We need a benchtop dispensing robot with two tables, so the operator can load one while the machine lays adhesive on the other. Our dealers keep getting asked for it by small electronics and filter assemblers. Reckon on 150 a year. The needle needs 500 mm of travel across, 500 front to back and 100 up and down. Fixtures are up to 200 x 200 mm, with the work 20 to 100 mm above the table. Each table carries 5 kg, and the tool mount takes 3 kg because some customers hang a metering valve there. Standard is a 30 ml barrel, 25 mm across, with a Luer lock, on air up to 7 bar. A table should cross its full travel in 1.2 s, the needle should lift fully in half a second, and it should come back to the same spot within 0.02 mm.

It goes in a 760 mm wide bay on a bench 850 mm deep, with a shelf 750 mm up. Two people carry it in, so keep it under 75 kg. Mains is 100 to 240 V, and it should draw no more than 320 W. It sits indoors, and glue will drip on it. On an emergency stop or a power cut the tool must stay up and the air must come off the barrel. The dealer adds guarding to suit the site, so give him inputs and outputs. He also does the repairs, with hand tools, on the customer's bench: motor drivers and power supplies have to come out, and the drives be adjusted, without disturbing the axes.

We have our own mills, lathes, saws, a router, welding and a paint line. Outside we can call on foundries, moulders, sheet metal shops, extruders, printers, platers, grinders and board assemblers.

**Design reasoning**

## What the work asks of the axes

Crossing 500 mm in 1.2 s sets the speed. At 600 mm/s and 3 m/s² the move takes 500/600 + 0.6/3 = 1.03 s. The needle at 300 mm/s takes 100/300 + 0.3/3 = 0.43 s.

- **Table:** about 6 kg moves with the load on, and the spinning screw and rotor count as another 5 kg. That is 33 N at 3 m/s², or about 50 N with friction.
- **Crosswise axis:** head, slide and a 3 kg tool are about 9 kg. The same sum gives about 57 N.
- **Needle axis:** slide and tool weigh 4.2 kg, or 41 N. Lifting them at 3 m/s² takes about 76 N with rotor and friction.

## Layout and drive

| Choice | Taken | Weighed | Why it loses |
|---|---|---|---|
| What moves | Fixed bridge, two tables running under it | Bridge travelling over fixed tables | About 23 kg moves instead of 6, both ends must be driven in step, and it sweeps over the hands that load |
| Drive | Ball screw, 20 mm lead | Toothed belt on a 24-tooth pulley | A motor error of 0.09° is 0.018 mm at 72 mm a turn, nearly the whole allowance; at 20 mm it is 0.005 |
| Lead | 20 mm, 1,800 rpm | 5 mm | 7,200 rpm, above the roughly 5,200 rpm that is safe against whirling for a 15 mm screw on a 600 mm span |
| Motor | Folded back beside the screw by a belt | In line | The X motor would stand some 55 mm outside the column, and the Z motor would raise the machine to about 740 mm, under a 750 mm shelf |
| Holding the tool | Brake on the Z screw | Balance spring | The load varies from 12 N bare to 41 N, and one spring can't match both |

## One slide, used three times

X and both tables share one kit. Its length follows from the stroke: 500 + 2 × (2 overrun + 15 buffer + 27 half of nut and housing + 16 end block) = 620 mm. This sets the distance between the columns.

A 57 mm stepper gives 0.35 N m at speed, so the thrust is 0.35 × 2π × 0.85 / 0.02 = 93 N, against the 57 N needed. A back-to-back bearing pair fixes the screw at the drive end, and the tail bearing floats so that the screw can grow. The nut is preloaded to remove axial play.

Two 12 mm rails stand 80 mm apart, with four blocks. A 5 kg load 100 mm off the middle puts 50 × 100 / 37 / 2 + 12 = 80 N on a block, against a static rating of about 3.9 kN for this size. One rail lies against a milled shoulder, which sets the line for the end blocks too.

The table slides run under a raised roof strip. The carriage reaches round it from both sides, so drips never meet an open slot from above.

## A head that stays up

The Z screw has a 10 mm lead. Its motor gives 0.18 × 2π × 0.85 / 0.01 = 96 N at speed against 76 N. The power-off brake holds 0.25 × 2π / 0.01 = 157 N against 41 N. It grips the screw's own end, above the pulley: on the motor it would act through the belt, and a broken belt would let the tool drop. That makes the head 34 mm taller. The belt comes off only after the brake, so for a belt change the slide is first run down to its lower buffer. A broken belt can't do that: if the brake then holds the slide up, it is propped from below before the brake is loosened.

The needle tip stands 33.5 to 133.5 mm above the table. Low work needs more reach, so the holder plate has rows of holes. Set 26 mm lower, the tip covers 7.5 to 107.5 mm.

At 7 bar the air pushes on the barrel's cap with 0.7 × π/4 × 22.6² = 280 N. The cap hooks under the barrel's ears, so that force never reaches the arm.

## Frame and bridge

Two flat bars, 20 x 90 mm, and three square cross members make the base. Steel bars would add about 13 kg and take the machine past 75 kg, so they are aluminium.

The columns bolt to the outside of the bars and hold the beam between them. Accelerating the head pushes the bridge sideways with about 27 N, and two columns of 30 x 100 mm give way by about 0.004 mm. The beam has a closed cell above and below its screw channel, which resist the twist of the overhanging head.

## Pieces, materials and processes

At 150 machines a year, long pieces with a constant section suit extrusion, covers suit laser-cut sheet, and precise blocks suit milling.

| Pieces | Material | Process | What it asks of the shape |
|---|---|---|---|
| Beam, columns, table beds, front panel, roof strips, beam front cover | Aluminium 6063-T6 | Extruded, sawn, milled | One section throughout; seats machined afterwards |
| Base sides, cross members | Aluminium 6061-T6 | Sawn bar, milled | Stock sections |
| End blocks, housings, carriages, tables, head parts, tool holder | Aluminium 6061-T6 | Milled, some black anodised | Bearing seat and locating faces in one set-up |
| Decks, head covers, rear panel, column covers, beam rear cover | Steel DC01, 1.5 mm (rear panel 2) | Laser, bent where needed, powder coated | Few bends |
| Column caps | Aluminium 5052-H32, 3 mm | Laser, countersunk | Flat |
| Retainers, flags, brake plate, small brackets | Steel DC01 | Laser, zinc plated | One bend at most |
| Pan, tray | Galvanised steel DX51D | Laser, tray bent | Clinched standoffs and nuts |
| Corner caps | PA12 | Nylon powder printing | Follows the panel's profile without a mould |
| Legend | PC film | Laser | Flat |
| Controller board | FR4 | Etched, reflowed | A separate plug for each pin-out |

Rails, screws, bearings, motors, brake, belts, drivers, supplies, valve, chain and fasteners are bought.

## Power, stop and lines

A 48 V supply feeds four drivers through a relay on its mains side, and a separate 24 V supply feeds the controls. One contact of the stop button cuts relay, brake and valve together: the drives lose their supply, the brake closes and the barrel vents. The second contact tells the controller. Eight inputs and eight outputs pass signals to and from the dealer's guarding.

Table wiring stays in the base. The lines for beam and head climb the left column into the rear of the beam, and four go on through an energy chain to the head. They part at a plug and an air union at each end of the chain, so the lines that flex are a spare part of their own.

## Building it and mending it

1. Dowel and bolt the base; fit pan, tray and board while it is light.
2. Fit the beds, rails and screw units, which are built aside.
3. Stand the columns with the beam between them, its drive already built in.
4. Build and try the head on the bench, then fix it with four screws reached through its slide.
5. Lower the electrics in from above; fit panels, chain and lines.
6. Add covers, saddles, roof strips, decks, tables and the tool.

For service, the robot first comes out of its bay, since the deck sheets need room beside and behind it. An outer sheet lifts 1.7 mm and draws forward, then sideways, once its corner cap is off. The middle one slides out to the rear. Every driver and supply is then free from above. The X motor's tension screws are reached through four holes behind the right column's cover.

## Check against the brief

| Target | Verdict |
|---|---|
| 760 wide, 850 deep, 750 high | Met: 686, 747, 700 mm |
| Under 75 kg | Estimated at 65 kg; to be weighed |
| 500 x 500 x 100 mm travel | Met: 504, 504 and 102 mm between the buffers |
| 200 x 200 fixtures, work 20 to 100 mm up | Met with the holder set 26 mm lower |
| 5 kg a table, 3 kg tool | Met by calculation for thrust, table guides and brake, and for the needle axis's guide, where the tool puts 30 × 145 / 43 = 101 N on a block of the next size up; the head's stiffness is to be tested |
| 1.2 s across, 0.5 s lift | 1.03 and 0.43 s calculated; to be tested |
| 0.02 mm repeatability | To be tested; a microstep is 0.003 mm, but 0.07 mm of play at the belt's teeth would use it all, and a table that homes after each loading adds its sensor's scatter; if the two together pass 0.02 mm, belts and pulleys with less tooth play, or finer sensors, must replace these |
| 100 to 240 V, 320 W | The supplies accept the voltage; the draw is to be tested, since they could deliver 410 W, and so is the 4 A fuse at 100 V; before release the worst cycle's draw has to be worked out, with losses and power factor, and the drivers' currents lowered if it is over 320 W, or over 4 A at 100 V |
| Tool held, air released | Met by calculation; the brake needs no belt to hold the screw, and the valve vents the barrel whenever its current is off |
| 30 ml barrel, 7 bar | Fit met, as the clamp takes barrels up to 26.3 mm across; valve, air unions and adapter are rated for 7 bar, the ratings of the barrel, the tube and the rear air inlet are to be confirmed |
| Dripping glue | To be tested; the roof strips overlap the deck's openings by 3 mm a side |
| Inputs and outputs for guarding | Met for signals, eight each way; missed for guard switches, which have no place in the stop circuit |
| Repair by hand tools | Met for drivers, supplies and the X belt's tension, once the robot is out of its bay; the other belts' tension and a belt change are to be tried. Whether the customer has room on his bench, and two people, to bring the robot out is still to be asked of the buyer |

Trade-offs I accept:

- The steppers have no encoders, and a lost step shows only at the next homing.
- The controller board lies partly under the table beds, so it doesn't lift out as the drivers do.
- The needle reaches 347 mm behind a table's middle but only 153 mm in front of it.
- A 3 kg tool bends the milled head parts by an estimated 0.06 mm, to be tested. It is steady and can be taught out.

Dangers I don't accept:

- At low speed a table can push with 227 N, and a Z belt that breaks on the run finds the brake open and drops the tool, so the dealer's guarding isn't optional. The rear panel must get a socket for his guard switches: one at a loading place that is screened from the head and the other table must cut only its own table's drive, so that the other table works on, and any other must act as the stop button does; both call for a new homing.

Still to be worked out are the relays that part each table's driver from the 48 V, and where they and their leads go in the base. The model below has no guard socket yet, and I won't release the robot until it has.

design.py (build123d, millimetres) builds the pieces and their assembly, and ends with product, the parts list, where each made piece names the folder of its shop programs. Its other words: bodies: what moves as one, the first standing still; joins: how the copies of a body hold; joints: a tree, each at 0 in the pose drawn; stops: copies that meet at the end of a range; loops: pins that close a linkage; couples: gears, screws, belts and cables; cables: drawn only; order: each copy with the way it comes from, and how far; show: about six seconds of the product at work; carries: the load of its use; yearly: how many are made in a year; spec: the ratings, loads, sizes and flows of such a product; drives: what moves each axis; tools: tool points with their payload. Part 1 of 4:

FILE: design.py
"""Benchtop dual-table dispensing robot: ball screws on X, Y1, Y2 and Z, 500 x 500 x 100 mm of travel."""

import math
from collections import defaultdict
from contextlib import contextmanager

from build123d import *


X, Y, Z = Vector(1, 0, 0), Vector(0, 1, 0), Vector(0, 0, 1)
SIDES = (1, -1)
CUT = Mode.SUBTRACT


def grid(xs, ys, zs):
    """Every point with one of these x, y and z."""
    xs, ys, zs = ([v] if isinstance(v, (int, float)) else v for v in (xs, ys, zs))
    return [Vector(x, y, z) for x in xs for y in ys for z in zs]


def pm(half, middle=0):
    """The two places that lie half to either side of the middle."""
    return middle - half, middle + half


def moved(points, by):
    return [p + by for p in points]


def placed(points, place):
    return [(place * Location(p)).position for p in points]


# ---------------------------------------------------------------- fasteners

PITCH = {3: 0.5, 4: 0.7, 5: 0.8, 6: 1.0, 8: 1.25}
CLEARANCE = {3: 3.4, 4: 4.5, 5: 5.5, 6: 6.6, 8: 9.0}
COUNTERBORE = {3: 6.2, 4: 8.0, 5: 9.5, 6: 11.0}
COUNTERSINK = 2.24  # ISO 10642: head diameter over thread diameter
LEAD_IN = 0.4
DOWEL_PLAY = 0.1  # a dowel is m6 in a reamed hole of one piece, and has this play in the other, where the joint is squared on assembly
DOWEL_SLIP = 0.03  # and this, reamed too, where the dowels alone place the piece
DOWEL_IN = {4: 6, 5: 10}  # how deep those are pressed
CLINCH_HOLE = {3: 4.2, 4: 5.4}
STANDOFF_HOLE, STANDOFF_H = {3: 4.2, 4: 7.1}, 8

# ---------------------------------------------------------------- base

SHEET, SHEET_R = 1.5, 1.5
FOOT_H, FOOT_D, FOOT_STUD, FOOT_Y = 20, 38, 12, (10, 610)
DECK_Z, DECK_R, BASE_L, FRAME_HALF = 120, 5, 690, 310
FRAME_Z = FOOT_H + SHEET
SIDE_T, SIDE_H = 20, 90  # base sides are flat bar under the deck's skirts
SIDE_X = FRAME_HALF - SIDE_T / 2
CROSS, CROSS_Y, CROSS_BOLT = 30, (60, 235, 545), 7  # square cross members
CROSS_HALF = FRAME_HALF - SIDE_T
SKIRT_SCREWS = [(32, 106), (306, 106), (580, 106), (32, 32)]  # y, z
DECK_SCREW_Y, DECK_SCREW_V, DECK_OPENING = (26, 256, 480), 74, 57
DECK_LIFT = 1.7  # lifted so far, a deck sheet draws out over the panels, under saddles and strips
DECK_POST = Vector(SIDE_X, 668, FRAME_Z + SIDE_H)  # carries the deck's corner beside the column
PAN_SCREW_Y = (100, 290, 480, 670)
PAN_VENTS, VENT_W = grid(range(-252, 253, 14), 46, 0), 8  # air inlet
REAR_T, REAR_SCREW_Z = 2, (30, 104)

# ---------------------------------------------------------------- slide kit of X, Y1 and Y2
# u (x) runs along the slide to the drive end, v (y) across it, and w (z) up from the guide blocks' top

STROKE, OVERRUN, LEAD, EFFICIENCY = 500, 2, 20, 0.85  # of belt and ball screw together
KIT_HALF, END_T, END_TOP = 310, 16, -1
RAIL_V, RAIL_W, RAIL_HALF, SEAT_W, SEAT_STOCK = 40, 12, 293, -13, 0.5  # MGN12 rails
RAIL_HOLES = range(-275, 276, 25)  # every second one takes a screw
SHOULDER_V, SHOULDER_H = RAIL_V + RAIL_W / 2, 1.5
BLOCK_U, BLOCK_HOLES, BLOCK_THREAD = 18.5, (7.5, 10), 3.5  # MGN12C blocks
CHANNEL, LEDGE_T, FLOOR_W, FLOOR_T = 31, 8, -35.5, 5
BED_W = FLOOR_W - FLOOR_T
SCREW_W, BELT_CENTRES = -17, 46.5  # HTD 165-3M belt on two pulleys of 24 teeth
MOTOR_W, TENSION = SCREW_W - BELT_CENTRES, 1
MOTOR_PLATE, MOTOR_SINK, MOTOR_HOLES, MOTOR_PILOT, MOTOR_THREAD = 6, 2.5, 47.14, 38.1, 8  # NEMA 23 with a tapped flange
MOTOR_WINDOW, WINDOW_R = 234, 6
BEARING_D, BEARING_T, LIP_D = 22, 6, 19  # 7900 and 6900
RETAINER, RETAINER_T, RETAINER_HOLES = 30, 2.5, 10.5
RING_PROUD = 0.3  # a fixed bearing pair stands out of its seat, so that the retainer bears on it at any width of its rings
SCREW_D, NUT_D, NUT_L, NUT_HALF = 15, 32, 45, 27  # ball screw 15 x 20 with the four-hole nut WTF1520
NUT_FLANGE_D, NUT_FLANGE, NUT_FLATS, NUT_PCD = 53, 10, 33, 43
HOUSING_V, HOUSING_H, NUT_SEAT = 23.5, 34.5, NUT_D + 0.05
WING_BOLT_V, WING_SINK, SPACER_V, BUFFER_V = 39, 5.5, 26, 21
BUFFER_L, BUFFER_GIVE = 15, 6  # a run into a buffer at full speed and load (2.7 J) squeezes it by 5.5; nothing else meets within 6
SENSOR_T, SENSOR_HOLES, SENSOR_INSET, SENSOR_LEAD = 6, 9, 10, Vector(-12, 0, 4.5)
SENSOR_V = SENSOR_INSET - HOUSING_V
FLAG_T, FLAG_HOLES, FLAG_AT = 1, grid((4, 12), 0, -7), Vector(-NUT_HALF, -HOUSING_V, SCREW_W)
FLAG_REACH, FLAG_VANE = BUFFER_L + OVERRUN - SENSOR_T / 2, (1.5, 6)  # the vane breaks the beam 2 before the buffer is touched
FLAG_WAY, FLAG_WAY_D = 3.5, 7  # the hole behind the sensor, into which the vane overruns
CARRIAGE_T, BLOCK_SEAT, HOUSING_SEAT = 6, 3, 3.5
PULLEY_D, PULLEY_L, PULLEY_SET, BELT_MIDDLE = 22.16, 19, 15.5, 6  # HTD 3M, 24 teeth, for a belt 9 wide
END_FACE = KIT_HALF - END_T
END_MIDDLE = KIT_HALF - END_T / 2
JOURNAL_AT = END_FACE - RING_PROUD
RAIL_SCREWS = grid(RAIL_HOLES[::2], pm(RAIL_V), SEAT_W)
WING_BOLTS = grid(pm(END_MIDDLE), pm(WING_BOLT_V), SEAT_W)
BLOCK_SCREWS = [b + h for b in grid(pm(BLOCK_U), pm(RAIL_V), 0) for h in grid(pm(BLOCK_HOLES[0]), pm(BLOCK_HOLES[1]), 0)]
HOUSING_SCREWS = grid((-19, -3), pm(19.5), 0)
SENSOR_HOLE = Vector(SENSOR_LEAD.Z - END_FACE, SENSOR_V, FLOOR_W)
SENSOR_SLOT = (8, 14)  # passes the sensor's plug; a slit grommet lines it afterwards


def flange_holes(pcd):
    """The four bolt holes of a ball nut's cut flange, about z."""
    return [Vector(pcd / 2, 0, 0).rotate(Axis.Z, a) for a in (30, 150, 210, 330)]


NUT_SCREWS = [Vector(NUT_HALF - NUT_FLANGE, p.X, SCREW_W + p.Y) for p in flange_holes(NUT_PCD)]

# ---------------------------------------------------------------- tables

Y_AXIS_X, Y_MIDDLE, Y_POSE = 125, 329, -250
Y_TOP = DECK_Z + 2  # height of w = 0
DECK_W = DECK_Z - SHEET - Y_TOP
BED_END, BED_FLANGE_T, BED_FLANGE_V, BED_BOLT_V, BED_DOWEL_U = 4, 5, DECK_SCREW_V + 4.5, 56, 9.5
BED_U = (BED_END - Y_MIDDLE, BASE_L - BED_END - Y_MIDDLE)
CROSS_Z = Y_TOP + BED_W - CROSS / 2
TABLE_L, TABLE_W, TABLE_T, TABLE_UNDER = 130, 146, 6, 18.5
SADDLE_L, SADDLE_V, SADDLE_WALL = 120, 69, 8
TABLE_SCREWS = grid((-50, 0, 50), pm(SADDLE_V - SADDLE_WALL / 2), TABLE_UNDER)
TABLE_DOWELS = [Vector(s * 25, s * (SADDLE_V - SADDLE_WALL / 2), TABLE_UNDER) for s in SIDES]
TABLE_M4, TABLE_M5 = grid(pm(50), pm(20), 0), grid(pm(16), (-21, 0, 21), 0)
STRIP_V, STRIP_T, STRIP_TOP, STRIP_LIP = 60, 3, 16.5, 8
STRIP_RIB_V, STRIP_RIB_T = 20, 6.5  # under its middle, against a hand that leans on it
STRIP_END_FACE, STRIP_END_T, STRIP_END_L, STRIP_END_SINK = 4, 16, 26, 4.5
OVER_DECK, TONGUE_W = DECK_W + SHEET + 0.3, 8
STRIP_END_BOLTS, STRIP_SCREWS = grid(10, pm(WING_BOLT_V), 0), grid(21, pm(30), 0)

# ---------------------------------------------------------------- bridge

COLUMN_Y, COLUMN_D, COLUMN_T, COLUMN_TOP, COLUMN_CAP_T = 640, 100, 30, 535, 3
COLUMN_WALL, COLUMN_RIB, COLUMN_BOLT, COLUMN_BOTTOM = 8, 25, 13, FOOT_H + COLUMN_CAP_T
COLUMN_FOOT_Z, COLUMN_DOWEL, COLUMN_DUCT_Z, COLUMN_DUCT = (36, 98), 36, 66, (36, 16)
COLUMN_WINDOW = (84, 34)  # for the X belt and the cables
COLUMN_KEY_WAY = 8  # holes behind the cover, through which the X motor's screws are reached
COLUMN_COVER_Z, COLUMN_CAP_SCREWS = (36, 100, 414, 506, 524), grid(17, pm(COLUMN_RIB), 0)
COLUMN_COVER_HALF, COLUMN_SEAM = 48.5, pm(0.4, 513)
BEAM_Z, BEAM_V, BEAM_LIP, BEAM_PORT_V, BEAM_WALL = 468, 62, 7, 53, 4
BEAM_FRONT, X_POSE = 7, -240
BEAM_BACK = BEAM_FRONT - COLUMN_D
X_FACE = COLUMN_Y - COLUMN_D / 2 + BEAM_FRONT  # y of w = 0
BEAM_PORTS = grid(0, pm(BEAM_PORT_V), pm(COLUMN_BOLT, X_FACE - COLUMN_Y))
BEAM_DOWELS = grid(0, pm(BEAM_PORT_V), X_FACE - COLUMN_Y)
BEAM_PLUG, BEAM_UNION = Location((-185, -7, BED_W), (180, 0, 0)), Location((-225, 12, BED_W), (0, 180, 0))  # where the chain's lines part from the base's
BEAM_REAR_SCREWS = grid((-290, 0, 290), pm(45), BEAM_BACK)
X_COVER_V, X_COVER_T, X_COVER_LINES = 45, 3, 28
X_CARRIAGE_U, X_CARRIAGE_V, X_CARRIAGE_WALL, X_CARRIAGE_TOP = 39.5, 54, 8, 11
X_WALL_V = X_CARRIAGE_V - X_CARRIAGE_WALL / 2

# ---------------------------------------------------------------- head
# the origin is on the Z screw's axis, level with the cover's lower edge

HEAD_Y, HEAD_Z = 535, 384
HEAD_HALF, HEAD_H, HEAD_FRONT, HEAD_BACK, HEAD_R = 41, 316, -72, 38, 4.5
BOX_BACK, BOX_UNDER, LID_SCREW_Z, HEAD_SEAM = 112, 180, 305, -5  # the lid's front lip passes over the brake
HEAD_INSIDE = HEAD_HALF - SHEET
HEAD_CORE, HEAD_NOSE = HEAD_INSIDE - 0.2, HEAD_INSIDE - 0.6  # half widths under the coated cover: at its screws, and near its bends
HEAD_SCREWS = [(12, 229), (21, 31)]  # y, z
Z_STROKE, Z_OVERRUN, Z_LEAD = 100, 1, 10  # its buffers have 3 more to give
Z_BED_BACK = X_FACE - X_CARRIAGE_TOP - HEAD_Y
Z_SEAT, Z_BED_FRONT, Z_BED_FLANGE, Z_BED, Z_BED_SINK = 42, 15, 9, (10, 222), 4.5
Z_RAIL_HOLES, Z_BLOCKS, Z_BLOCK_HOLES, Z_BLOCK_THREAD, Z_BLOCK_W = range(36, 197, 40), (138, 181), (12.5, 10), 4, 32  # MGN15 rail and MGN15C blocks
SLIDE_HALF, SLIDE_Y, SLIDE_Z, SLIDE_SINK = 29, (16, 26), (-4, 206), 3.5
RIB_T, RIB_FRONT, RIB_R, SLIDE_LANDS = 5, -12, 4.5, ((140, 149), (172, 196))  # the lands are the shoulder of the two guide blocks
RIB_INSIDE, SLIDE_KEY_WAY = SLIDE_HALF - RIB_T, 7.5
RIB_TIES = grid(-SLIDE_HALF, RIB_FRONT + 4, (15, 60, 105))  # holes for the ties of the barrel's tube
WINDOW_PLAY, WINDOW_FRONT = 3, -21
TOP_T, TOP_FRONT, TOP_SHOULDER, TOP_BACK, TOP_NECK = 16, -68, -17, 76, 23
TOP_Z, Z_JOURNAL_AT = Z_BED[1] + TOP_T, Z_BED[1] - RING_PROUD
Z_MOTOR_Y, Z_MOTOR_PLATE, Z_MOTOR_HOLES, Z_MOTOR_PILOT, Z_MOTOR_THREAD = -BELT_CENTRES, 5, 31, 22, 4.5  # NEMA 17
Z_BEARING_T, Z_TAIL_D, Z_TAIL_T = 7, 19, 6  # 708 and 626
Z_NUT_D, Z_NUT_FLANGE, Z_NUT_PCD, Z_HOUSING, Z_HOUSING_FRONT = 24, 8, 32, (146, 178), -16  # ball nut 12 x 10
Z_NUT_SEAT, Z_HOUSING_HALF, Z_HOUSING_SINK = Z_NUT_D + 0.05, RIB_INSIDE - 0.03, 6.5
Z_WEB_Y = (Z_SEAT + Z_BED_BACK) / 2
Z_BED_BOLTS = grid(pm(20), Z_SEAT, pm(X_WALL_V, BEAM_Z - HEAD_Z))
Z_BED_DOWELS = [Vector(s * 34, Z_BED_BACK, BEAM_Z - HEAD_Z + s * X_WALL_V) for s in SIDES]
Z_END_BOLTS, Z_END_DOWELS = grid(pm(30), Z_WEB_Y, 0) + grid(pm(34), 34, 0), grid(pm(20), Z_WEB_Y, 0)
Z_BLOCK_SCREWS = [Vector(x, SLIDE_Y[0], b + z) for b in Z_BLOCKS for x in pm(Z_BLOCK_HOLES[0]) for z in pm(Z_BLOCK_HOLES[1])]
Z_HOUSING_SCREWS = grid(pm(18), 0, 157)
BUFFER_POST = Z_HOUSING[0] - Z_STROKE - Z_OVERRUN - BUFFER_L - Z_BED[0]
Z_BUFFERS = Vector(-16, 21, Z_BED[1]), Vector(10.5, -11, Z_BED[0])
Z_SENSOR = Vector(SLIDE_HALF - SENSOR_INSET, 12, Z_BED[1])
Z_SENSOR_LEAD = Vector(-SENSOR_LEAD.X, 0, SENSOR_LEAD.Z)  # its lead leaves to the rear, away from all that moves
Z_SENSOR_HOLE, Z_SENSOR_HOLE_D = Vector(Z_SENSOR.X, 36, 0), 12  # passes the sensor's plug
TIE_MOUNTS = grid(pm(29), -4, TOP_Z)
BRAKE_POSTS, BRAKE_POST_H = grid(pm(17), pm(8), TOP_Z), 25  # between the belt and the lines
BRAKE_PLATE, BRAKE_PLATE_T, BRAKE_WAY = (46, 42), 3, 20
BRAKE_FLANGE, BRAKE_FLANGE_T, BRAKE_SCREWS = 42, 3, grid(pm(17), pm(17), 0)
BRAKE_HUB_D, BRAKE_HUB_L, BRAKE_HUB_SET = 16, 20, 3.5
BRAKE_AT = TOP_Z + BRAKE_POST_H + BRAKE_PLATE_T  # the brake grips the screw's end, above its pulley
BRAKE_LEAD = Vector(0, 17, BRAKE_AT + 15)
HEAD_PLUG, HEAD_UNION = (Location((x, y, TOP_Z), (0, 0, 90)) for x, y in ((0, 58), (-27, 68)))  # where the head's lines part from the chain's
VALVE, VALVE_SCREWS = Location((0, -47, Z_BED[0]), (0, 0, -90)), [Vector(s * 12, s * 13, 0) for s in SIDES]
BOX_SCREWS = grid(pm(22), Z_BED_BACK, BOX_UNDER - 12)
PLUG_SIZE, PLUG_EARS, PLUG_PORTS = (36, 24, 10), grid(0, pm(16), 0), (-6, 0, 6)  # the lines run along x
PLUG_DEPTH = 4  # how far a lead goes into its socket
UNION_L, UNION_D, UNION_EAR = 32, 10, Vector(0, 8.5, 0)

# ---------------------------------------------------------------- tool holder

FOOT_PLATE_T, FOOT_PLATE_FRONT, FOOT_HEEL = 11, -30, (10, -7)  # heel: y, z
ARM_Z = SLIDE_Z[0] - FOOT_PLATE_T / 2
ARM_HALF, ARM_GRIP = 22, 30
ARM_SCREWS, ARM_DOWELS = grid(pm(8), FOOT_PLATE_FRONT, ARM_Z), grid(pm(17), FOOT_PLATE_FRONT, ARM_Z)
HOLDER_Y, HOLDER_HALF, HOLDER_Z, HOLDER_TAPER = (-82, -74), 24, (-91, 32), (17, -60)
HOLDER_SCREW_X, HOLDER_DOWEL_X, HOLDER_SCREW_Z, HOLDER_PITCH, HOLDER_STEPS = 17, 10, -17, 13, (-2, -1, 0, 2, 3)
SYRINGE_Y, BARREL_D, RING_T = -109, 25, 9  # 30 ml barrel with a Luer lock; the adapter's claws turn clear of the plate
CLAMP_Z, CLAMP_HALF, SEAT_HALF, SEAT_CONE, RING_SCREW_X = -10, 19.5, 15, 18, 11
CLAMP_BORE, CLAMP_VEE, CLAMP_VEE_R = 26.5, 120, 6  # takes barrels up to 26.3 across
NEEDLE_Z = HOLDER_Z[0] - 13

# ---------------------------------------------------------------- energy chain, 10 x 20 inside

CHAIN_PITCH, CHAIN_H, CHAIN_W, CHAIN_Y, CHAIN_FLEX = 20, 15, 27, 672, 30.5
CHAIN_LYING, CHAIN_BENT, CHAIN_HANGING, CHAIN_BEND_X = 11, 7, 12, 8
CHAIN_R = CHAIN_PITCH / 2 / math.sin(math.pi / 2 / CHAIN_BENT)
CHAIN_Z = BEAM_Z + BEAM_V + CHAIN_H / 2
CHAIN_START = CHAIN_BEND_X - CHAIN_LYING * CHAIN_PITCH
CHAIN_END = Vector(CHAIN_BEND_X - CHAIN_HANGING * CHAIN_PITCH - X_POSE, CHAIN_Y - HEAD_Y, CHAIN_Z + 2 * CHAIN_R - HEAD_Z)
CHAIN_SCREWS = grid(13, pm(5), 0)
CHAIN_SLOT_X, CHAIN_SLOT, CHAIN_SLOT_R = -256, (26, 22), 5  # the cables rise through the beam here
BRACKET_X, BRACKET_SCREWS = (-15, 4), grid((-10, -1), BOX_BACK, 216)
GROMMET, GROMMET_HOLE = Vector(-23.5, BOX_BACK, CHAIN_END.Z), (26, 12)

# ---------------------------------------------------------------- front panel

PANEL_HALF, PANEL_WALL, CAP_W, CAP_PROUD = 287.8, 2.5, 24, 1  # with its end plates the panel has 0.2 a side between the base sides
PANEL_TOP_Y, PANEL_DROP, PANEL_FACE_Y = -5, 42, -28  # the slope is at 45 degrees
NOSE_Y, NOSE_Z = PANEL_TOP_Y - PANEL_DROP, DECK_Z - PANEL_DROP
PANEL_PORTS = [(-4.6, 113.4), (-39, NOSE_Z), (-22.8, 25.2)]  # y, z
END_PLATE_T, END_PLATE_SINK, END_PLATE_SCREWS = 2, 4.5, [(20, 48), (20, 74)]  # y, z
CAP_SCREW_Z, CAP_SEAT_Y = (44, 103), -8
SLOPE = Plane((0, PANEL_TOP_Y, DECK_Z), x_dir=X, z_dir=(0, -1, 1)).shift_origin(Vector(0, PANEL_TOP_Y, DECK_Z) + Vector(0, -1, -1).normalized() * 30)
LEGEND_T, LEGEND_EDGES = 0.5, (-23, 26)
BUTTONS = {"start left": -125, "start right": 64, "home": 150, "purge": 180, "pause": 210}
BUTTON_D, SELECTOR_X, SELECTOR_HOLE, STOP_X, STOP_D = 19, 116, (20, 23), 256, 22
SERIAL_X, SERIAL_Z = {"computer": 172, "pendant": 238}, 37
DSUB = {9: (25, 16.3), 25: (47, 38.4)}  # IEC 60807: jack post spacing and shell width

# ---------------------------------------------------------------- electrics in the base and on the rear panel

# Every unit is screwed from above, under a deck sheet and clear of the Y beds.

TRAY_Z, TRAY_HALF, TRAY_Y, TRAY_LIP = FOOT_H + STANDOFF_H, 289, (90, 560), 11
TRAY_TONGUES = ((-60, 60), (200, 285)), 625  # beside the Y motors
TRAY_TOP = TRAY_Z + SHEET
TRAY_POSTS = grid(pm(270), (235, 545), 0) + grid(pm(190), 105, 0) + grid(pm(125), 390, 0) + grid((0, 243), 617, 0) + grid(0, 235, 0)
TRAY_TIES = grid((-195, -158, -126, 52, 83, 174, 198), (265, 390, 505), 0)  # slots for cable ties
TRAY_STUD = Vector(177, 540, TRAY_TOP)
BOARD, BOARD_R, BOARD_T, BOARD_Y = (180, 100), 3, 1.6, 150
BOARD_SNAPS, BOARD_SCREWS = grid(pm(85), pm(45), 0), grid(0, pm(28), 0)  # its corners lie under the beds, and snap onto their posts
BOARD_HOLES, SNAP_HOLE, SNAP_SHANK = BOARD_SNAPS + BOARD_SCREWS, 4, 5.4
BOARD_Z = TRAY_Z + STANDOFF_H
PLUGS = {  # JST XH and PH sockets: the way that the mouth faces, and its place along that edge; each pin-out has a plug of its own
    "start left": (-Y, -68), "start right": (-Y, -48), "selector": (-Y, -26), "home": (-Y, -6), "computer": (-Y, 5), "purge": (-Y, 16),
    "pause": (-Y, 26), "pendant": (-Y, 40), "stop": (-Y, 60),
    "inputs": (Y, -62), "outputs": (Y, -32), "z driver": (Y, -9), "x driver": (Y, 5), "y2 driver": (Y, 19), "y1 driver": (Y, 33),
    "fan": (Y, 44.5), "relay": (Y, 59), "24 V": (Y, 74),
    "y1 sensor": (-X, -27), "usb": (-X, -13), "x sensor": (-X, 1), "z sensor": (-X, 13), "coils": (-X, 27.5), "y2 sensor": (X, -27)}
DRIVERS = {name: Location((x, y, TRAY_TOP), (0, 0, 90)) for name, x, y in (("x", -248, 454), ("y1", -3, 454), ("y2", -3, 321), ("z", -248, 321))}
DRIVER_HOLES = grid(pm(56), 0, 0)
DRIVER_PLUGS = {"signal": Vector(-35, -44, 17.5), "motor": Vector(10, -44, 11.5), "power": Vector(38, -44, 5.5)}
MOTOR_SUPPLY, MOTOR_SUPPLY_SIZE, MOTOR_SUPPLY_HOLES = Vector(247, 385, TRAY_TOP), (62, 220, 31), grid(pm(26), pm(105), 0)
LOGIC_SUPPLY, LOGIC_SUPPLY_SIZE, LOGIC_SUPPLY_HOLES = Vector(247, 150, TRAY_TOP), (52, 109, 33.5), grid(pm(21), pm(49.5), 0)
RELAY, RELAY_SIZE, RELAY_HOLES = Vector(245, 587, TRAY_TOP), (58, 45, 49), grid(pm(34), 0, 0)
TERMINALS, TERMINAL_HOLES = Vector(0, 587, TRAY_TOP), grid(pm(28), 0, 0)
INLET, INLET_HOLE, INLET_SCREWS = Vector(245, BASE_L, 75), (47.5, 28.5), grid(0, 0, pm(20))
FAN, FAN_SCREWS = Vector(0, BASE_L, 62), grid(pm(25), 0, pm(25))
IO_SOCKET, AIR_INLET, EARTH_STUD = Vector(-245, BASE_L, 100), Vector(-222, BASE_L, COLUMN_DUCT_Z), Vector(205, BASE_L, 45)
USB, USB_SCREWS = Vector(-264, BASE_L, 38), grid(pm(14), 0, 0)


# ================================================================ features


def facing(point, way, x_dir=None):
    """The place at a point whose z axis looks that way."""
    return Location(Plane(point, x_dir=x_dir, z_dir=way))


def block(x, y, z, mode=Mode.ADD):
    """A box between two limits on each axis."""
    with Locations((min(x), min(y), min(z))):
        Box(*(abs(b - a) for a, b in (x, y, z)), align=Align.MIN, mode=mode)


def rods(d, points, way, length, mode=Mode.ADD):
    """Cylinders that stand on the points and run that way."""
    with Locations(*[facing(p, way) for p in points]):
        Cylinder(d / 2, length, align=(Align.CENTER, Align.CENTER, Align.MIN), mode=mode)


def holes(d, points, face, depth):
    """Holes into the face that looks that way."""
    rods(d, points, -face, depth, CUT)


def tapped(m, points, face, depth):
    """Blind threads, drilled three pitches deeper than they are tapped."""
    holes(m, points, face, depth)
    holes(m - PITCH[m], points, face, depth + 3 * PITCH[m])


def counterbored(m, points, face, depth, sink):
    holes(CLEARANCE[m], points, face, depth)
    holes(COUNTERBORE[m], points, face, sink)


def chamfered(d, points, face, depth, across):
    """Holes whose mouths open at 90 degrees to this diameter."""
    holes(d, points, face, depth)
    with Locations(*[facing(p, -face) for p in points]):
        Cone(across / 2, d / 2 - 0.2, (across - d) / 2 + 0.2, align=(Align.CENTER, Align.CENTER, Align.MIN), mode=CUT)


def countersunk(m, points, face, depth):
    chamfered(CLEARANCE[m], points, face, depth, COUNTERSINK * m)


def bore(d, point, face, depth):
    """A seat with a lead-in."""
    chamfered(d, [point], face, depth, d + 2 * LEAD_IN)


def lead_in(part, middle, face, reach):
    """Chamfers the mouth of an opening in the face that looks that way."""
    chamfer([e for e in part.edges() if all(abs((p - middle).dot(face)) < 0.01 and (p - middle).length < reach for p in e.positions([0, 0.5, 1]))], LEAD_IN)


def outline(*corners):
    """A sketch from its corners: (a, b), or (a, b, radius) where it is rounded."""
    with BuildSketch() as sketch:
        Polygon(*[c[:2] for c in corners], align=None)
        for c in corners:
            if len(c) > 2:
                fillet(sketch.vertices().sort_by_distance((*c[:2], 0))[0], c[2])
    return sketch.sketch


def both_halves(*corners):
    """The corners of a symmetric outline, from those of its right half."""
    return [*corners, *[(-c[0], *c[1:]) for c in reversed(corners)]]


def windows(size, radius, points):
    """A sketch of rounded rectangles, or of slots if the radius is half their width."""
    with BuildSketch() as sketch:
        with Locations(*points):
            if radius < min(size) / 2:
                RectangleRounded(*size, radius)
            else:
                SlotOverall(max(size), min(size), rotation=90 * (size[1] > size[0]))
    return sketch.sketch


def folded(radius, *corners, t=SHEET):
    """The section of a sheet that is bent at right angles; the corners follow one face, with the metal to their left."""
    path = [Vector(*c) for c in corners]
    ways = [(b - a).normalized() for a, b in zip(path, path[1:])]
    left = [Z.cross(way) * t for way in ways]
    near, far = [corners[0]], [tuple(path[0] + left[0])[:2]]
    for k, point in enumerate(path[1:-1]):
        inward = ways[k].cross(ways[k + 1]).Z > 0
        near.append((point.X, point.Y, radius + t * inward))
        far.append((*tuple(point + left[k] + left[k + 1])[:2], radius + t * (not inward)))
    return outline(*near, corners[-1], tuple(path[-1] + left[-1])[:2], *reversed(far))


def prism(sketch, axis, start, end, mode=Mode.ADD):
    """Extrudes a sketch along X (drawn in y, z), Y (drawn in x, z) or Z (drawn in x, y)."""
    plane = Plane.YZ.offset(start) if axis == X else Plane.XZ.offset(-start) if axis == Y else Plane.XY.offset(start)
    extrude(plane * sketch, end - start, dir=axis, mode=mode)


def turned(*steps, mode=Mode.ADD):
    """Revolves an outline of (radius, z) about z."""
    revolve(Plane.XZ * outline(*steps), Axis.Z, mode=mode)


def hexagon(across_flats):
    with BuildSketch() as sketch:
        RegularPolygon(across_flats / 2, 6, major_radius=False)
    return sketch.sketch


def mirrored(part):
    with BuildPart() as other:
        add(mirror(part, Plane.YZ, mode=Mode.PRIVATE))
    return other.part


# ================================================================ base

CROSS_BOLTS = [Vector(0, s * CROSS_BOLT, s * CROSS_BOLT) for s in SIDES]
CROSS_DOWELS = [Vector(0, -s * CROSS_BOLT, s * CROSS_BOLT) for s in SIDES]
BED_BOLT_X = [x for axis in pm(Y_AXIS_X) for x in pm(BED_BOLT_V, axis)]
BED_DOWEL_SEATS = grid(pm(Y_AXIS_X, -BED_BOLT_V), BED_DOWEL_U, CROSS / 2)
SIDE_CROSS_DOWELS = [p + (SIDE_T / 2, y, CROSS_Z) for y in CROSS_Y for p in CROSS_DOWELS]
SIDE_COLUMN_DOWELS = grid(SIDE_T / 2, pm(COLUMN_DOWEL, COLUMN_Y), COLUMN_DUCT_Z)


def make_base_side_right():
    """Flat bar that ties cross members, column, panels and feet together."""
    outside = SIDE_T / 2
    with BuildPart() as side:
        block(pm(outside), (0, BASE_L), (FRAME_Z, FRAME_Z + SIDE_H))
        counterbored(6, [p + (outside, y, CROSS_Z) for y in CROSS_Y for p in CROSS_BOLTS], X, SIDE_T, 7)
        holes(5 + DOWEL_SLIP, SIDE_CROSS_DOWELS, X, SIDE_T)
        tapped(3, [Vector(outside, y, z) for y, z in SKIRT_SCREWS], X, 6)
        counterbored(4, [Vector(outside, y, z) for y, z in END_PLATE_SCREWS], X, SIDE_T, END_PLATE_SINK)
        holes(6, grid(outside, pm(COLUMN_BOLT, COLUMN_Y), COLUMN_FOOT_Z), X, SIDE_T)
        holes(5, SIDE_COLUMN_DOWELS, X, 10)
        prism(windows(COLUMN_DUCT, COLUMN_DUCT[1] / 2, [(COLUMN_Y, COLUMN_DUCT_Z)]), X, -outside, outside, CUT)
        tapped(3, [DECK_POST - X * SIDE_X], Z, 6.5)
        tapped(8, grid(0, FOOT_Y, FRAME_Z), -Z, 13)
        tapped(4, grid(0, PAN_SCREW_Y, FRAME_Z), -Z, 10)
        tapped(4, grid(0, 0, CAP_SCREW_Z), -Y, 9.5)
        tapped(4, grid(0, BASE_L, REAR_SCREW_Z), Y, 9.5)
    return side.part


def make_base_side_left():
    return mirrored(make_base_side_right())


def make_cross_member():
    with BuildPart() as member:
        Box(2 * CROSS_HALF, CROSS, CROSS)
        tapped(6, grid(BED_BOLT_X, 0, CROSS / 2), Z, 13)
        holes(5, BED_DOWEL_SEATS, Z, DOWEL_IN[5] + 1)
        for s in SIDES:
            tapped(6, moved(CROSS_BOLTS, X * s * CROSS_HALF), X * s, 14)
            holes(5, moved(CROSS_DOWELS, X * s * CROSS_HALF), X * s, DOWEL_IN[5] + 1)
    return member.part


def make_bottom_pan():
    """Closes the base from below and lets the cooling air in."""
    with BuildPart() as pan:
        block(pm(FRAME_HALF), (0, BASE_L), (0, SHEET))
        holes(CLEARANCE[8], grid(pm(SIDE_X), FOOT_Y, 0), -Z, SHEET)
        holes(CLEARANCE[4], grid(pm(SIDE_X), PAN_SCREW_Y, 0), -Z, SHEET)
        holes(STANDOFF_HOLE[4], TRAY_POSTS, -Z, SHEET)
        prism(windows((VENT_W, 60), VENT_W, PAN_VENTS), Z, 0, SHEET, CUT)
    return pan.part


TRAY_NUTS = [(at * Location(p)).position for at in DRIVERS.values() for p in DRIVER_HOLES] + moved(RELAY_HOLES, RELAY) + moved(TERMINAL_HOLES, TERMINALS)
SUPPLY_NUTS = moved(MOTOR_SUPPLY_HOLES, MOTOR_SUPPLY) + moved(LOGIC_SUPPLY_HOLES, LOGIC_SUPPLY)


def make_tray():
    """Carries supplies, drivers, relay and controller; its tongues reach past the Y motors."""
    down, (tongues, reach) = -Z * TRAY_Z, TRAY_TONGUES
    with BuildPart() as tray:
        prism(folded(SHEET_R, (-TRAY_HALF, TRAY_LIP), (-TRAY_HALF, 0), (TRAY_HALF, 0), (TRAY_HALF, TRAY_LIP)), Y, *TRAY_Y)
        for left, right in tongues:
            prism(outline((left, TRAY_Y[1]), (right, TRAY_Y[1]), (right, reach, 3), (left, reach, 3)), Z, 0, SHEET)
        holes(CLEARANCE[4], moved(TRAY_POSTS, Z * SHEET), Z, SHEET)
        holes(CLINCH_HOLE[4], moved(TRAY_NUTS, down), Z, SHEET)
        holes(CLINCH_HOLE[3], moved(SUPPLY_NUTS, down), Z, SHEET)
        holes(STANDOFF_HOLE[3], moved(BOARD_SCREWS, Y * BOARD_Y), -Z, SHEET)
        holes(SNAP_SHANK, moved(BOARD_SNAPS, Y * BOARD_Y), -Z, SHEET)
        holes(4, [TRAY_STUD + down], Z, SHEET)
        prism(windows((2.5, 6), 2.5, TRAY_TIES), Z, 0, SHEET, CUT)
    return tray.part


def make_controller_board():
    with BuildPart() as board:
        prism(windows(BOARD, BOARD_R, [(0, 0)]), Z, 0, BOARD_T)
        holes(3.2, BOARD_SCREWS, -Z, BOARD_T)
        holes(SNAP_HOLE, BOARD_SNAPS, -Z, BOARD_T)
    return board.part


def dsub_outline(ways, grow):
    """The D of a socket's shell, grown by so much all round."""
    wide, high, radius = DSUB[ways][1] / 2 + grow, 4 + grow, 2 + grow / 2
    return outline(*both_halves((wide - 2 * high * math.tan(math.radians(10)), -high, radius), (wide, high, radius)))


def dsub_cutout(ways, x, z, start, end):
    prism(Pos(x, z) * dsub_outline(ways, 1.2), Y, start, end, CUT)
    holes(CLEARANCE[3], grid(pm(DSUB[ways][0] / 2, x), start, z), -Y, end - start)


def make_rear_panel():
    """Takes mains inlet, earth stud, fan, I/O, USB and air."""
    here = -Y * BASE_L
    with BuildPart() as panel:
        prism(outline(*both_halves((FRAME_HALF, FOOT_H, 2), (FRAME_HALF, DECK_Z, 2))), Y, 0, REAR_T)
        holes(CLEARANCE[4], grid(pm(SIDE_X), 0, REAR_SCREW_Z) + moved(FAN_SCREWS, FAN + here), -Y, REAR_T)
        for x, length in (0, 56), (11, 52), (22, 34):
            prism(windows((VENT_W, length), VENT_W, [(FAN.X + s, FAN.Z) for s in {x, -x}]), Y, 0, REAR_T, CUT)
        prism(windows(INLET_HOLE, 2, [(INLET.X, INLET.Z)]), Y, 0, REAR_T, CUT)
        holes(CLINCH_HOLE[3], moved(INLET_SCREWS, INLET + here), -Y, REAR_T)
        holes(4, [EARTH_STUD + here], -Y, REAR_T)
        holes(12.3, [AIR_INLET + here], -Y, REAR_T)
        dsub_cutout(25, IO_SOCKET.X, IO_SOCKET.Z, 0, REAR_T)
        prism(windows((15, 8), 1, [(USB.X, USB.Z)]), Y, 0, REAR_T, CUT)
        holes(CLEARANCE[3], moved(USB_SCREWS, USB + here), -Y, REAR_T)
    return panel.part


def make_deck_right():
    """Outer field of the deck, folded down over the base side as far back as the column."""
    inner, outer, column = Y_AXIS_X + DECK_OPENING, FRAME_HALF + SHEET, COLUMN_Y - COLUMN_D / 2 - 0.5
    relief = FRAME_HALF - DECK_R - 2
    with BuildPart() as deck:
        prism(folded(DECK_R, (outer, FOOT_H - DECK_Z), (outer, 0), (inner, 0)), Y, 0, column)
        prism(outline((inner, column), (relief, column), (relief, column + 2), (FRAME_HALF - 0.5, column + 2), (FRAME_HALF - 0.5, BASE_L), (inner, BASE_L)), Z, -SHEET, 0)
        holes(CLEARANCE[3], grid(Y_AXIS_X + DECK_SCREW_V, DECK_SCREW_Y, 0) + grid(DECK_POST.X, DECK_POST.Y, 0), Z, SHEET)
        holes(3.8, [Vector(outer, y, z - DECK_Z) for y, z in SKIRT_SCREWS], X, SHEET)
    return deck.part


def make_deck_left():
    return mirrored(make_deck_right())


def make_deck_middle():
    with BuildPart() as deck:
        block(pm(Y_AXIS_X - DECK_OPENING), (0, BASE_L), (-SHEET, 0))
        holes(CLEARANCE[3], grid(pm(Y_AXIS_X - DECK_SCREW_V), DECK_SCREW_Y, 0), Z, SHEET)
    return deck.part


# ================================================================ front panel


def panel_face(inset):
    """Corners (y, z, radius) of the panel's front from its top down, so far under the surface."""
    bevel = inset * math.tan(math.radians(22.5))
    return [(PANEL_TOP_Y + bevel, DECK_Z - inset, 6 - inset), (NOSE_Y + inset * math.sqrt(2), NOSE_Z, 5 - inset),
            (PANEL_FACE_Y + inset, NOSE_Z + NOSE_Y - PANEL_FACE_Y + bevel, 14 + inset), (PANEL_FACE_Y + inset, FOOT_H + inset, 3 - inset)]


def panel_outline(inset):
    return outline((0, DECK_Z - inset), *panel_face(inset), (0, FOOT_H + inset))


def front_panel_section():
    """The extrusion: one wall, and three screw ports at the core size of M4."""
    skin, hollow = panel_outline(0), panel_outline(PANEL_WALL)
    with BuildSketch() as section:
        add(skin)
        add(hollow, mode=CUT)
        with Locations(*PANEL_PORTS):
            Circle(4.2)
            Circle((4 - PITCH[4]) / 2, mode=CUT)
    return section.sketch


def control_holes(top, depth, grow=0):
    """Openings for buttons, selector and stop, in the plane whose x runs along the slope."""
    with BuildSketch() as sketch:
        with Locations(*[(x, 0) for x in BUTTONS.values()]):
            Circle(BUTTON_D / 2 + 0.1 + grow)
        with Locations((STOP_X, 0)):
            Circle(STOP_D / 2 + 0.15 + grow)
        with Locations((SELECTOR_X, 0)):
            RectangleRounded(*[v + 2 * grow for v in SELECTOR_HOLE], 2.5)
    extrude(top * sketch.sketch, depth, dir=-top.z_dir, mode=CUT)


def make_front_panel():
    with BuildPart() as panel:
        prism(front_panel_section(), X, -PANEL_HALF, PANEL_HALF)
        control_holes(SLOPE, PANEL_WALL)
        for x in SERIAL_X.values():
            dsub_cutout(9, x, SERIAL_Z, PANEL_FACE_Y, PANEL_FACE_Y + PANEL_WALL)
        for s in SIDES:
            holes(4, [Vector(s * PANEL_HALF, y, z) for y, z in PANEL_PORTS], X * s, 12)
    return panel.part


def make_legend_strip():
    """Grey overlay on the slope; its lettering is left off."""
    with BuildPart() as strip:
        prism(outline(*both_halves(*[(PANEL_HALF - 1, y, 1) for y in LEGEND_EDGES])), Z, 0, LEGEND_T)
        control_holes(Plane.XY.offset(LEGEND_T), LEGEND_T, 0.5)
    return strip.part


def make_panel_end_plate():
    """Joins the panel's screw ports to the base side, inside the corner cap."""
    inset, (reach, low), (_, high) = 1.2, *END_PLATE_SCREWS
    with BuildPart() as plate:
        prism(outline((-0.5, DECK_Z - inset, 1), *panel_face(inset), (-0.5, FOOT_H + inset, 1), (-0.5, low - 8, 2),
                      (reach + 8, low - 8, 3), (reach + 8, high + 8, 3), (-0.5, high + 8, 2)), X, 0, END_PLATE_T)
        holes(CLEARANCE[4], [Vector(0, y, z) for y, z in PANEL_PORTS], -X, END_PLATE_T)
        holes(CLINCH_HOLE[4], [Vector(0, y, z) for y, z in END_PLATE_SCREWS], -X, END_PLATE_T)
    return plate.part


def make_corner_cap_right():
    """Black cap that follows the panel's profile; two screws draw it against the base side."""
    screws = grid(SIDE_X - PANEL_HALF, NOSE_Y, CAP_SCREW_Z)
    with BuildPart() as cap:
        prism(outline((0, DECK_Z + CAP_PROUD / 2), (PANEL_TOP_Y - CAP_PROUD, DECK_Z + CAP_PROUD / 2, 5), *panel_face(-CAP_PROUD)[1:3],
                      (PANEL_FACE_Y - CAP_PROUD, FOOT_H - CAP_PROUD, 3), (0, FOOT_H - CAP_PROUD)), X, 0, CAP_W)
        fillet(cap.faces().sort_by(Axis.X)[-1].edges().filter_by(lambda e: e.center().Y < -0.1), 2.5)
        prism(panel_outline(0.8), X, 0, 5, CUT)
        prism(outline((0, 53), (PANEL_FACE_Y + 3, 53, 2), (PANEL_FACE_Y + 3, 94, 2), (0, 94)), X, 0, CAP_W - 3, CUT)
        holes(CLEARANCE[4], screws, -Y, -NOSE_Y)
        holes(8.6, screws, -Y, CAP_SEAT_Y - NOSE_Y)
    return cap.part


def make_corner_cap_left():
    return mirrored(make_corner_cap_right())


# ================================================================ slide kit


def rail_bed_holes():
    """What Y bed and beam share: threads for rails and end blocks, and the sensor's cable hole."""
    holes(3, RAIL_SCREWS, Z, LEDGE_T)
    holes(5, WING_BOLTS, Z, LEDGE_T)
    prism(windows(SENSOR_SLOT, SENSOR_SLOT[0], [(SENSOR_HOLE.X, SENSOR_HOLE.Y)]), Z, BED_W, FLOOR_W, CUT)


def end_block(bottom, way):
    """An end block whose inner face looks that way: a body in the channel, and wings on the ledges, against the master rail's shoulder."""
    middle, body = -way.X * END_T / 2, CHANNEL - 1
    prism(outline(*both_halves((body, bottom, 3), (body, SEAT_W), (SHOULDER_V, SEAT_W), (SHOULDER_V, END_TOP, 1))), X, *pm(END_T / 2, middle))
    holes(7, grid(0, pm(body - 0.5), SEAT_W - 3.5), way, END_T)  # reliefs under the wings
    counterbored(5, grid(middle, pm(WING_BOLT_V), END_TOP), Z, END_TOP - SEAT_W, WING_SINK)
    tapped(4, grid(middle, pm(SPACER_V), END_TOP), Z, 8)
    tapped(4, grid(0, BUFFER_V, SCREW_W), way, 9)


RETAINER_SCREWS = grid(pm(RETAINER_HOLES), pm(RETAINER_HOLES), 0)
MOTOR_SCREWS = grid(0, pm(MOTOR_HOLES / 2), pm(MOTOR_HOLES / 2, MOTOR_W))


def make_drive_block():
    """Fixed bearing housing and motor plate in one; the motor shifts in slots to tension the belt."""
    axis, slots = Z * SCREW_W, [(p.Y, p.Z) for p in MOTOR_SCREWS]
    with BuildPart() as housing:
        end_block(BEAM_BACK + 0.2, -X)
        block((0, END_T - MOTOR_PLATE), pm(CHANNEL), (BEAM_BACK, SCREW_W - NUT_D / 2), CUT)
        bore(BEARING_D, axis, -X, 2 * BEARING_T - RING_PROUD)
        holes(LIP_D, [axis], -X, END_T)
        tapped(3, [Vector(0, p.X, SCREW_W + p.Y) for p in RETAINER_SCREWS], -X, 7)
        prism(windows((MOTOR_PILOT + 0.3, MOTOR_PILOT + 0.3 + 2 * TENSION), MOTOR_PILOT, [(0, MOTOR_W)]), X, 0, END_T, CUT)
        lead_in(housing, Vector(END_T - MOTOR_PLATE, 0, MOTOR_W), -X, MOTOR_PILOT / 2 + 2 * TENSION)
        prism(windows((CLEARANCE[4], CLEARANCE[4] + 2 * TENSION), CLEARANCE[4], slots), X, 0, END_T, CUT)
        prism(windows((COUNTERBORE[4], COUNTERBORE[4] + 2 * TENSION), COUNTERBORE[4], slots), X, END_T - MOTOR_SINK, END_T, CUT)
    return housing.part


def make_tail_block():
    """Holds the floating bearing, which goes in from outside, a buffer and the home sensor."""
    with BuildPart() as housing:
        end_block(FLOOR_W + 1, X)
        bore(BEARING_D, Vector(-END_T, 0, SCREW_W), -X, END_T - 2)
        holes(LIP_D, [Z * SCREW_W], X, END_T)
        tapped(3, grid(0, SENSOR_V, pm(SENSOR_HOLES, SCREW_W)), X, 7)
        holes(FLAG_WAY_D, [Vector(0, FLAG_WAY - HOUSING_V, SCREW_W)], X, END_T)
    return housing.part


def make_bearing_retainer():
    """Clamps the outer rings of a bearing pair."""
    with BuildPart() as retainer:
        prism(windows((RETAINER, RETAINER), 2, [(0, 0)]), Z, 0, RETAINER_T)
        holes(LIP_D - 0.5, [Vector()], -Z, RETAINER_T)
        holes(CLEARANCE[3], RETAINER_SCREWS, -Z, RETAINER_T)
    return retainer.part


def make_nut_housing():
    """Takes the ball nut and hangs under a carriage."""
    face = NUT_HALF - NUT_FLANGE
    with BuildPart() as housing:
        block((-NUT_HALF, face), pm(HOUSING_V), (-HOUSING_H, 0))
        bore(NUT_SEAT, Vector(face, 0, SCREW_W), X, face + NUT_HALF)
        tapped(5, NUT_SCREWS, X, 11.5)
        tapped(4, HOUSING_SCREWS, Z, 10)
        tapped(3, moved(FLAG_HOLES, FLAG_AT), -Y, 5)
    return housing.part


def make_flag():
    """Steel vane that passes through the home sensor's slot."""
    with BuildPart() as flag:
        prism(outline((-8, -11.5, 1), (16.5, -11.5, 1), (16.5, -2.5, 1), (-8, -2.5)), Y, -FLAG_T, 0)
        prism(folded(FLAG_T, (FLAG_VANE[1], FLAG_T / 2), (-FLAG_T, FLAG_T / 2), (-FLAG_T, -2.5), t=FLAG_T), X, -8, -1)
        block((-FLAG_REACH, -8), FLAG_VANE, pm(FLAG_T / 2))
        holes(CLEARANCE[3], FLAG_HOLES, Y, FLAG_T)
    return flag.part


def carriage(half_length, half_width, wall, top):
    """A winged carriage: the floor lies on four guide blocks and the nut housing, and the walls reach round the cover."""
    block(pm(half_length), pm(half_width), (0, top))
    block(pm(half_length), pm(half_width - wall), (CARRIAGE_T, top), CUT)
    counterbored(3, moved(BLOCK_SCREWS, Z * top), Z, top, top - BLOCK_SEAT)
    counterbored(4, moved(HOUSING_SCREWS, Z * top), Z, top, top - HOUSING_SEAT)


# ================================================================ tables


def y_bed_section(stock=0):
    """The extrusion: a channel for the screw, hollow rail ledges, feet, and flanges that carry the deck."""
    seat, wall, ledge = SEAT_W + stock, BED_BOLT_V + 7, SHOULDER_V + 3
    right = [(wall + 4, BED_W, 1), (wall + 4, DECK_W - BED_FLANGE_T, 1), (BED_FLANGE_V, DECK_W - BED_FLANGE_T, 1), (BED_FLANGE_V, DECK_W, 1),
             (wall, DECK_W, 1), (wall, FLOOR_W, 1), (ledge, FLOOR_W, 1), (ledge, seat), (CHANNEL, seat), (CHANNEL, FLOOR_W, 1)]
    corners = both_halves(*right)
    corners[7:8] = [(ledge, SEAT_W + SHOULDER_H), (SHOULDER_V - stock, SEAT_W + SHOULDER_H), (SHOULDER_V - stock, seat)]
    solid, voids = outline(*corners), windows((10, SEAT_W - LEDGE_T - FLOOR_W), 1, [(v, (SEAT_W - LEDGE_T + FLOOR_W) / 2) for v in pm(RAIL_V)])
    return solid - voids


def strip_end_places():
    """The two strip ends of a Y slide, in the kit's coordinates."""
    return [Location((-Y_MIDDLE, 0, 0)), Location((BASE_L - Y_MIDDLE, 0, 0), (0, 0, 180))]


BED_BOLTS = grid([y - Y_MIDDLE for y in CROSS_Y], pm(BED_BOLT_V), FLOOR_W)
BED_DOWELS = grid([y + BED_DOWEL_U - Y_MIDDLE for y in CROSS_Y[::2]], BED_BOLT_V, FLOOR_W)
DECK_SCREWS = grid([y - Y_MIDDLE for y in DECK_SCREW_Y], pm(DECK_SCREW_V), DECK_W)


def make_y_bed():
    """Bed of a table's slide; the motor's window is open to the rear, for the key that tensions the belt."""
    with BuildPart() as bed:
        prism(y_bed_section(), X, *BED_U)
        rail_bed_holes()
        prism(windows((2 * (BED_U[1] - MOTOR_WINDOW), 2 * CHANNEL), WINDOW_R, [(BED_U[1], 0)]), Z, BED_W, SEAT_W, CUT)
        holes(CLEARANCE[6], BED_BOLTS, Z, FLOOR_T)
        holes(5 + DOWEL_SLIP, BED_DOWELS, Z, FLOOR_T)
        holes(3, DECK_SCREWS, Z, BED_FLANGE_T)
        holes(4, [(at * Location(p + Z * SEAT_W)).position for at in strip_end_places() for p in STRIP_END_BOLTS], Z, LEDGE_T)
    return bed.part

def make_saddle():
    """Its floor is cut back at both ends, where it overruns the strip's ends."""
    with BuildPart() as saddle:
        carriage(SADDLE_L / 2, SADDLE_V, SADDLE_WALL, TABLE_UNDER)
        prism(windows((2 * BUFFER_GIVE, 2 * (SADDLE_V - SADDLE_WALL)), 4, grid(pm(SADDLE_L / 2), 0, 0)), Z, 0, CARRIAGE_T, CUT)
        tapped(4, TABLE_SCREWS, Z, 8)
        holes(4, TABLE_DOWELS, Z, 7)
    return saddle.part


def make_table():
    """Fixture plate with M4 and M5 threads."""
    with BuildPart() as table:
        prism(windows((TABLE_L, TABLE_W), 5, [(0, 0)]), Z, 0, TABLE_T)
        countersunk(4, moved(TABLE_SCREWS, Z * (TABLE_T - TABLE_UNDER)), Z, TABLE_T)
        holes(4, TABLE_M4, -Z, TABLE_T)
        holes(5, TABLE_M5, -Z, TABLE_T)
        holes(4 + DOWEL_PLAY, moved(TABLE_DOWELS, -Z * TABLE_UNDER), -Z, 3.6)
    return table.part


def cover_strip_section():
    return outline(*both_halves((STRIP_V, 0, 4), (STRIP_V, -STRIP_LIP, 1), (STRIP_V - STRIP_T, -STRIP_LIP, 1), (STRIP_V - STRIP_T, -STRIP_T, 1),
                                (STRIP_RIB_V, -STRIP_T, 1), (STRIP_RIB_V, -STRIP_RIB_T, 1)))


STRIP_HALF = BASE_L / 2 - STRIP_END_FACE
RIB_POCKET_V, RIB_POCKET_W, RIB_POCKET_R = STRIP_RIB_V + 5, STRIP_TOP - STRIP_RIB_T - 0.5, 5
STRIP_HOLES = [Vector(s * (BASE_L / 2 - p.X), p.Y, 0) for s in SIDES for p in STRIP_SCREWS]


def make_cover_strip():
    """Raised roof over a table's slide, which keeps drips out of the deck's opening."""
    with BuildPart() as strip:
        prism(cover_strip_section(), X, -STRIP_HALF, STRIP_HALF)
        countersunk(3, STRIP_HOLES, Z, STRIP_T)
    return strip.part


def make_strip_end():
    """Closes the strip's end and carries it on a tongue, under which the saddle passes."""
    under, wide = STRIP_TOP - STRIP_T, pm(STRIP_V - STRIP_T - 0.5)
    with BuildPart() as end:
        block((0, STRIP_END_FACE), wide, (OVER_DECK, STRIP_TOP))
        block((0, STRIP_END_T), wide, (OVER_DECK, under))
        block((0, STRIP_END_T), pm(SHOULDER_V), (SEAT_W, OVER_DECK))
        block((0, STRIP_END_L), wide, (TONGUE_W, under))
        prism(windows((2 * STRIP_END_L, 2 * RIB_POCKET_V), RIB_POCKET_R, [(STRIP_END_FACE + STRIP_END_L, 0)]), Z, RIB_POCKET_W, under, CUT)
        counterbored(4, moved(STRIP_END_BOLTS, Z * under), Z, under - SEAT_W, STRIP_END_SINK)
        holes(3, moved(STRIP_SCREWS, Z * under), Z, STRIP_LIP)
    return end.part


# ================================================================ bridge


def column_section():
    """The extrusion: two closed cells, a cable duct that the cover closes, and two grooves in the face toward the tables."""
    half, rib = COLUMN_D / 2, COLUMN_RIB
    corners = both_halves((rib - 3, 0), (rib - 3, 3, 0.5), (rib + 3, 3, 0.5), (rib + 3, 0), (half, 0, 1), (half, COLUMN_T, 2),
                          (rib - 4, COLUMN_T, 0.5), (rib - 4, COLUMN_WALL, 1))
    cells = windows((COLUMN_T - COLUMN_WALL - 4, half - rib - 8), 1.5, [((COLUMN_T + COLUMN_WALL - 4) / 2, y) for y in pm((half + rib) / 2)])
    return outline(*[(c[1], c[0], *c[2:]) for c in corners]) - cells


COLUMN_BOLTS = grid(COLUMN_WALL, pm(COLUMN_BOLT), COLUMN_FOOT_Z), grid(COLUMN_WALL, pm(COLUMN_BOLT), pm(BEAM_PORT_V, BEAM_Z))
COLUMN_DOWELS = grid(0, 0, pm(BEAM_PORT_V, BEAM_Z))
COLUMN_KEY_WAYS = [Vector(0, X_FACE - COLUMN_Y - p.Z, BEAM_Z + p.Y) for p in MOTOR_SCREWS]
COLUMN_COVER_SCREWS = grid(COLUMN_T, pm(COLUMN_RIB), COLUMN_COVER_Z)
COLUMN_ENDS = (COLUMN_TOP, Z), (COLUMN_BOTTOM, -Z)


def make_column():
    with BuildPart() as column:
        prism(column_section(), Z, COLUMN_BOTTOM, COLUMN_TOP)
        holes(CLEARANCE[6], sum(COLUMN_BOLTS, []), X, COLUMN_WALL)
        holes(5 + DOWEL_PLAY, grid(0, pm(COLUMN_DOWEL), COLUMN_DUCT_Z), -X, COLUMN_WALL)
        holes(5 + DOWEL_SLIP, COLUMN_DOWELS, -X, COLUMN_WALL)
        holes(COLUMN_KEY_WAY, COLUMN_KEY_WAYS, -X, COLUMN_T)
        prism(windows(COLUMN_DUCT, COLUMN_DUCT[1] / 2, [(0, COLUMN_DUCT_Z)]), X, 0, COLUMN_WALL, CUT)
        prism(windows(COLUMN_WINDOW, WINDOW_R, [(0, BEAM_Z)]), X, 0, COLUMN_T, CUT)
        tapped(3, COLUMN_COVER_SCREWS, X, 6)
        for z, way in COLUMN_ENDS:
            tapped(3, moved(COLUMN_CAP_SCREWS, Z * z), way, 6)
    return column.part


def column_sheet(bottom, top):
    prism(outline(*both_halves((COLUMN_COVER_HALF, bottom), (COLUMN_COVER_HALF, top))), X, 0, SHEET)
    holes(CLEARANCE[3], [p - X * COLUMN_T for p in COLUMN_COVER_SCREWS if bottom < p.Z < top], -X, SHEET)


def make_column_cover():
    """Closes the cable duct and the belt's window, up to the seam."""
    with BuildPart() as cover:
        column_sheet(COLUMN_BOTTOM, COLUMN_SEAM[0])
    return cover.part


def make_column_top_cover():
    """Short plate between the seam and the cap, over the beam's upper bolts."""
    with BuildPart() as cover:
        column_sheet(COLUMN_SEAM[1], COLUMN_TOP)
    return cover.part


def make_column_cap():
    with BuildPart() as cap:
        prism(outline((0, -COLUMN_D / 2, 1), (COLUMN_T + SHEET, -COLUMN_D / 2, 3), (COLUMN_T + SHEET, COLUMN_D / 2, 3), (0, COLUMN_D / 2, 1)), Z, 0, COLUMN_CAP_T)
        countersunk(3, moved(COLUMN_CAP_SCREWS, Z * COLUMN_CAP_T), Z, COLUMN_CAP_T)
    return cap.part
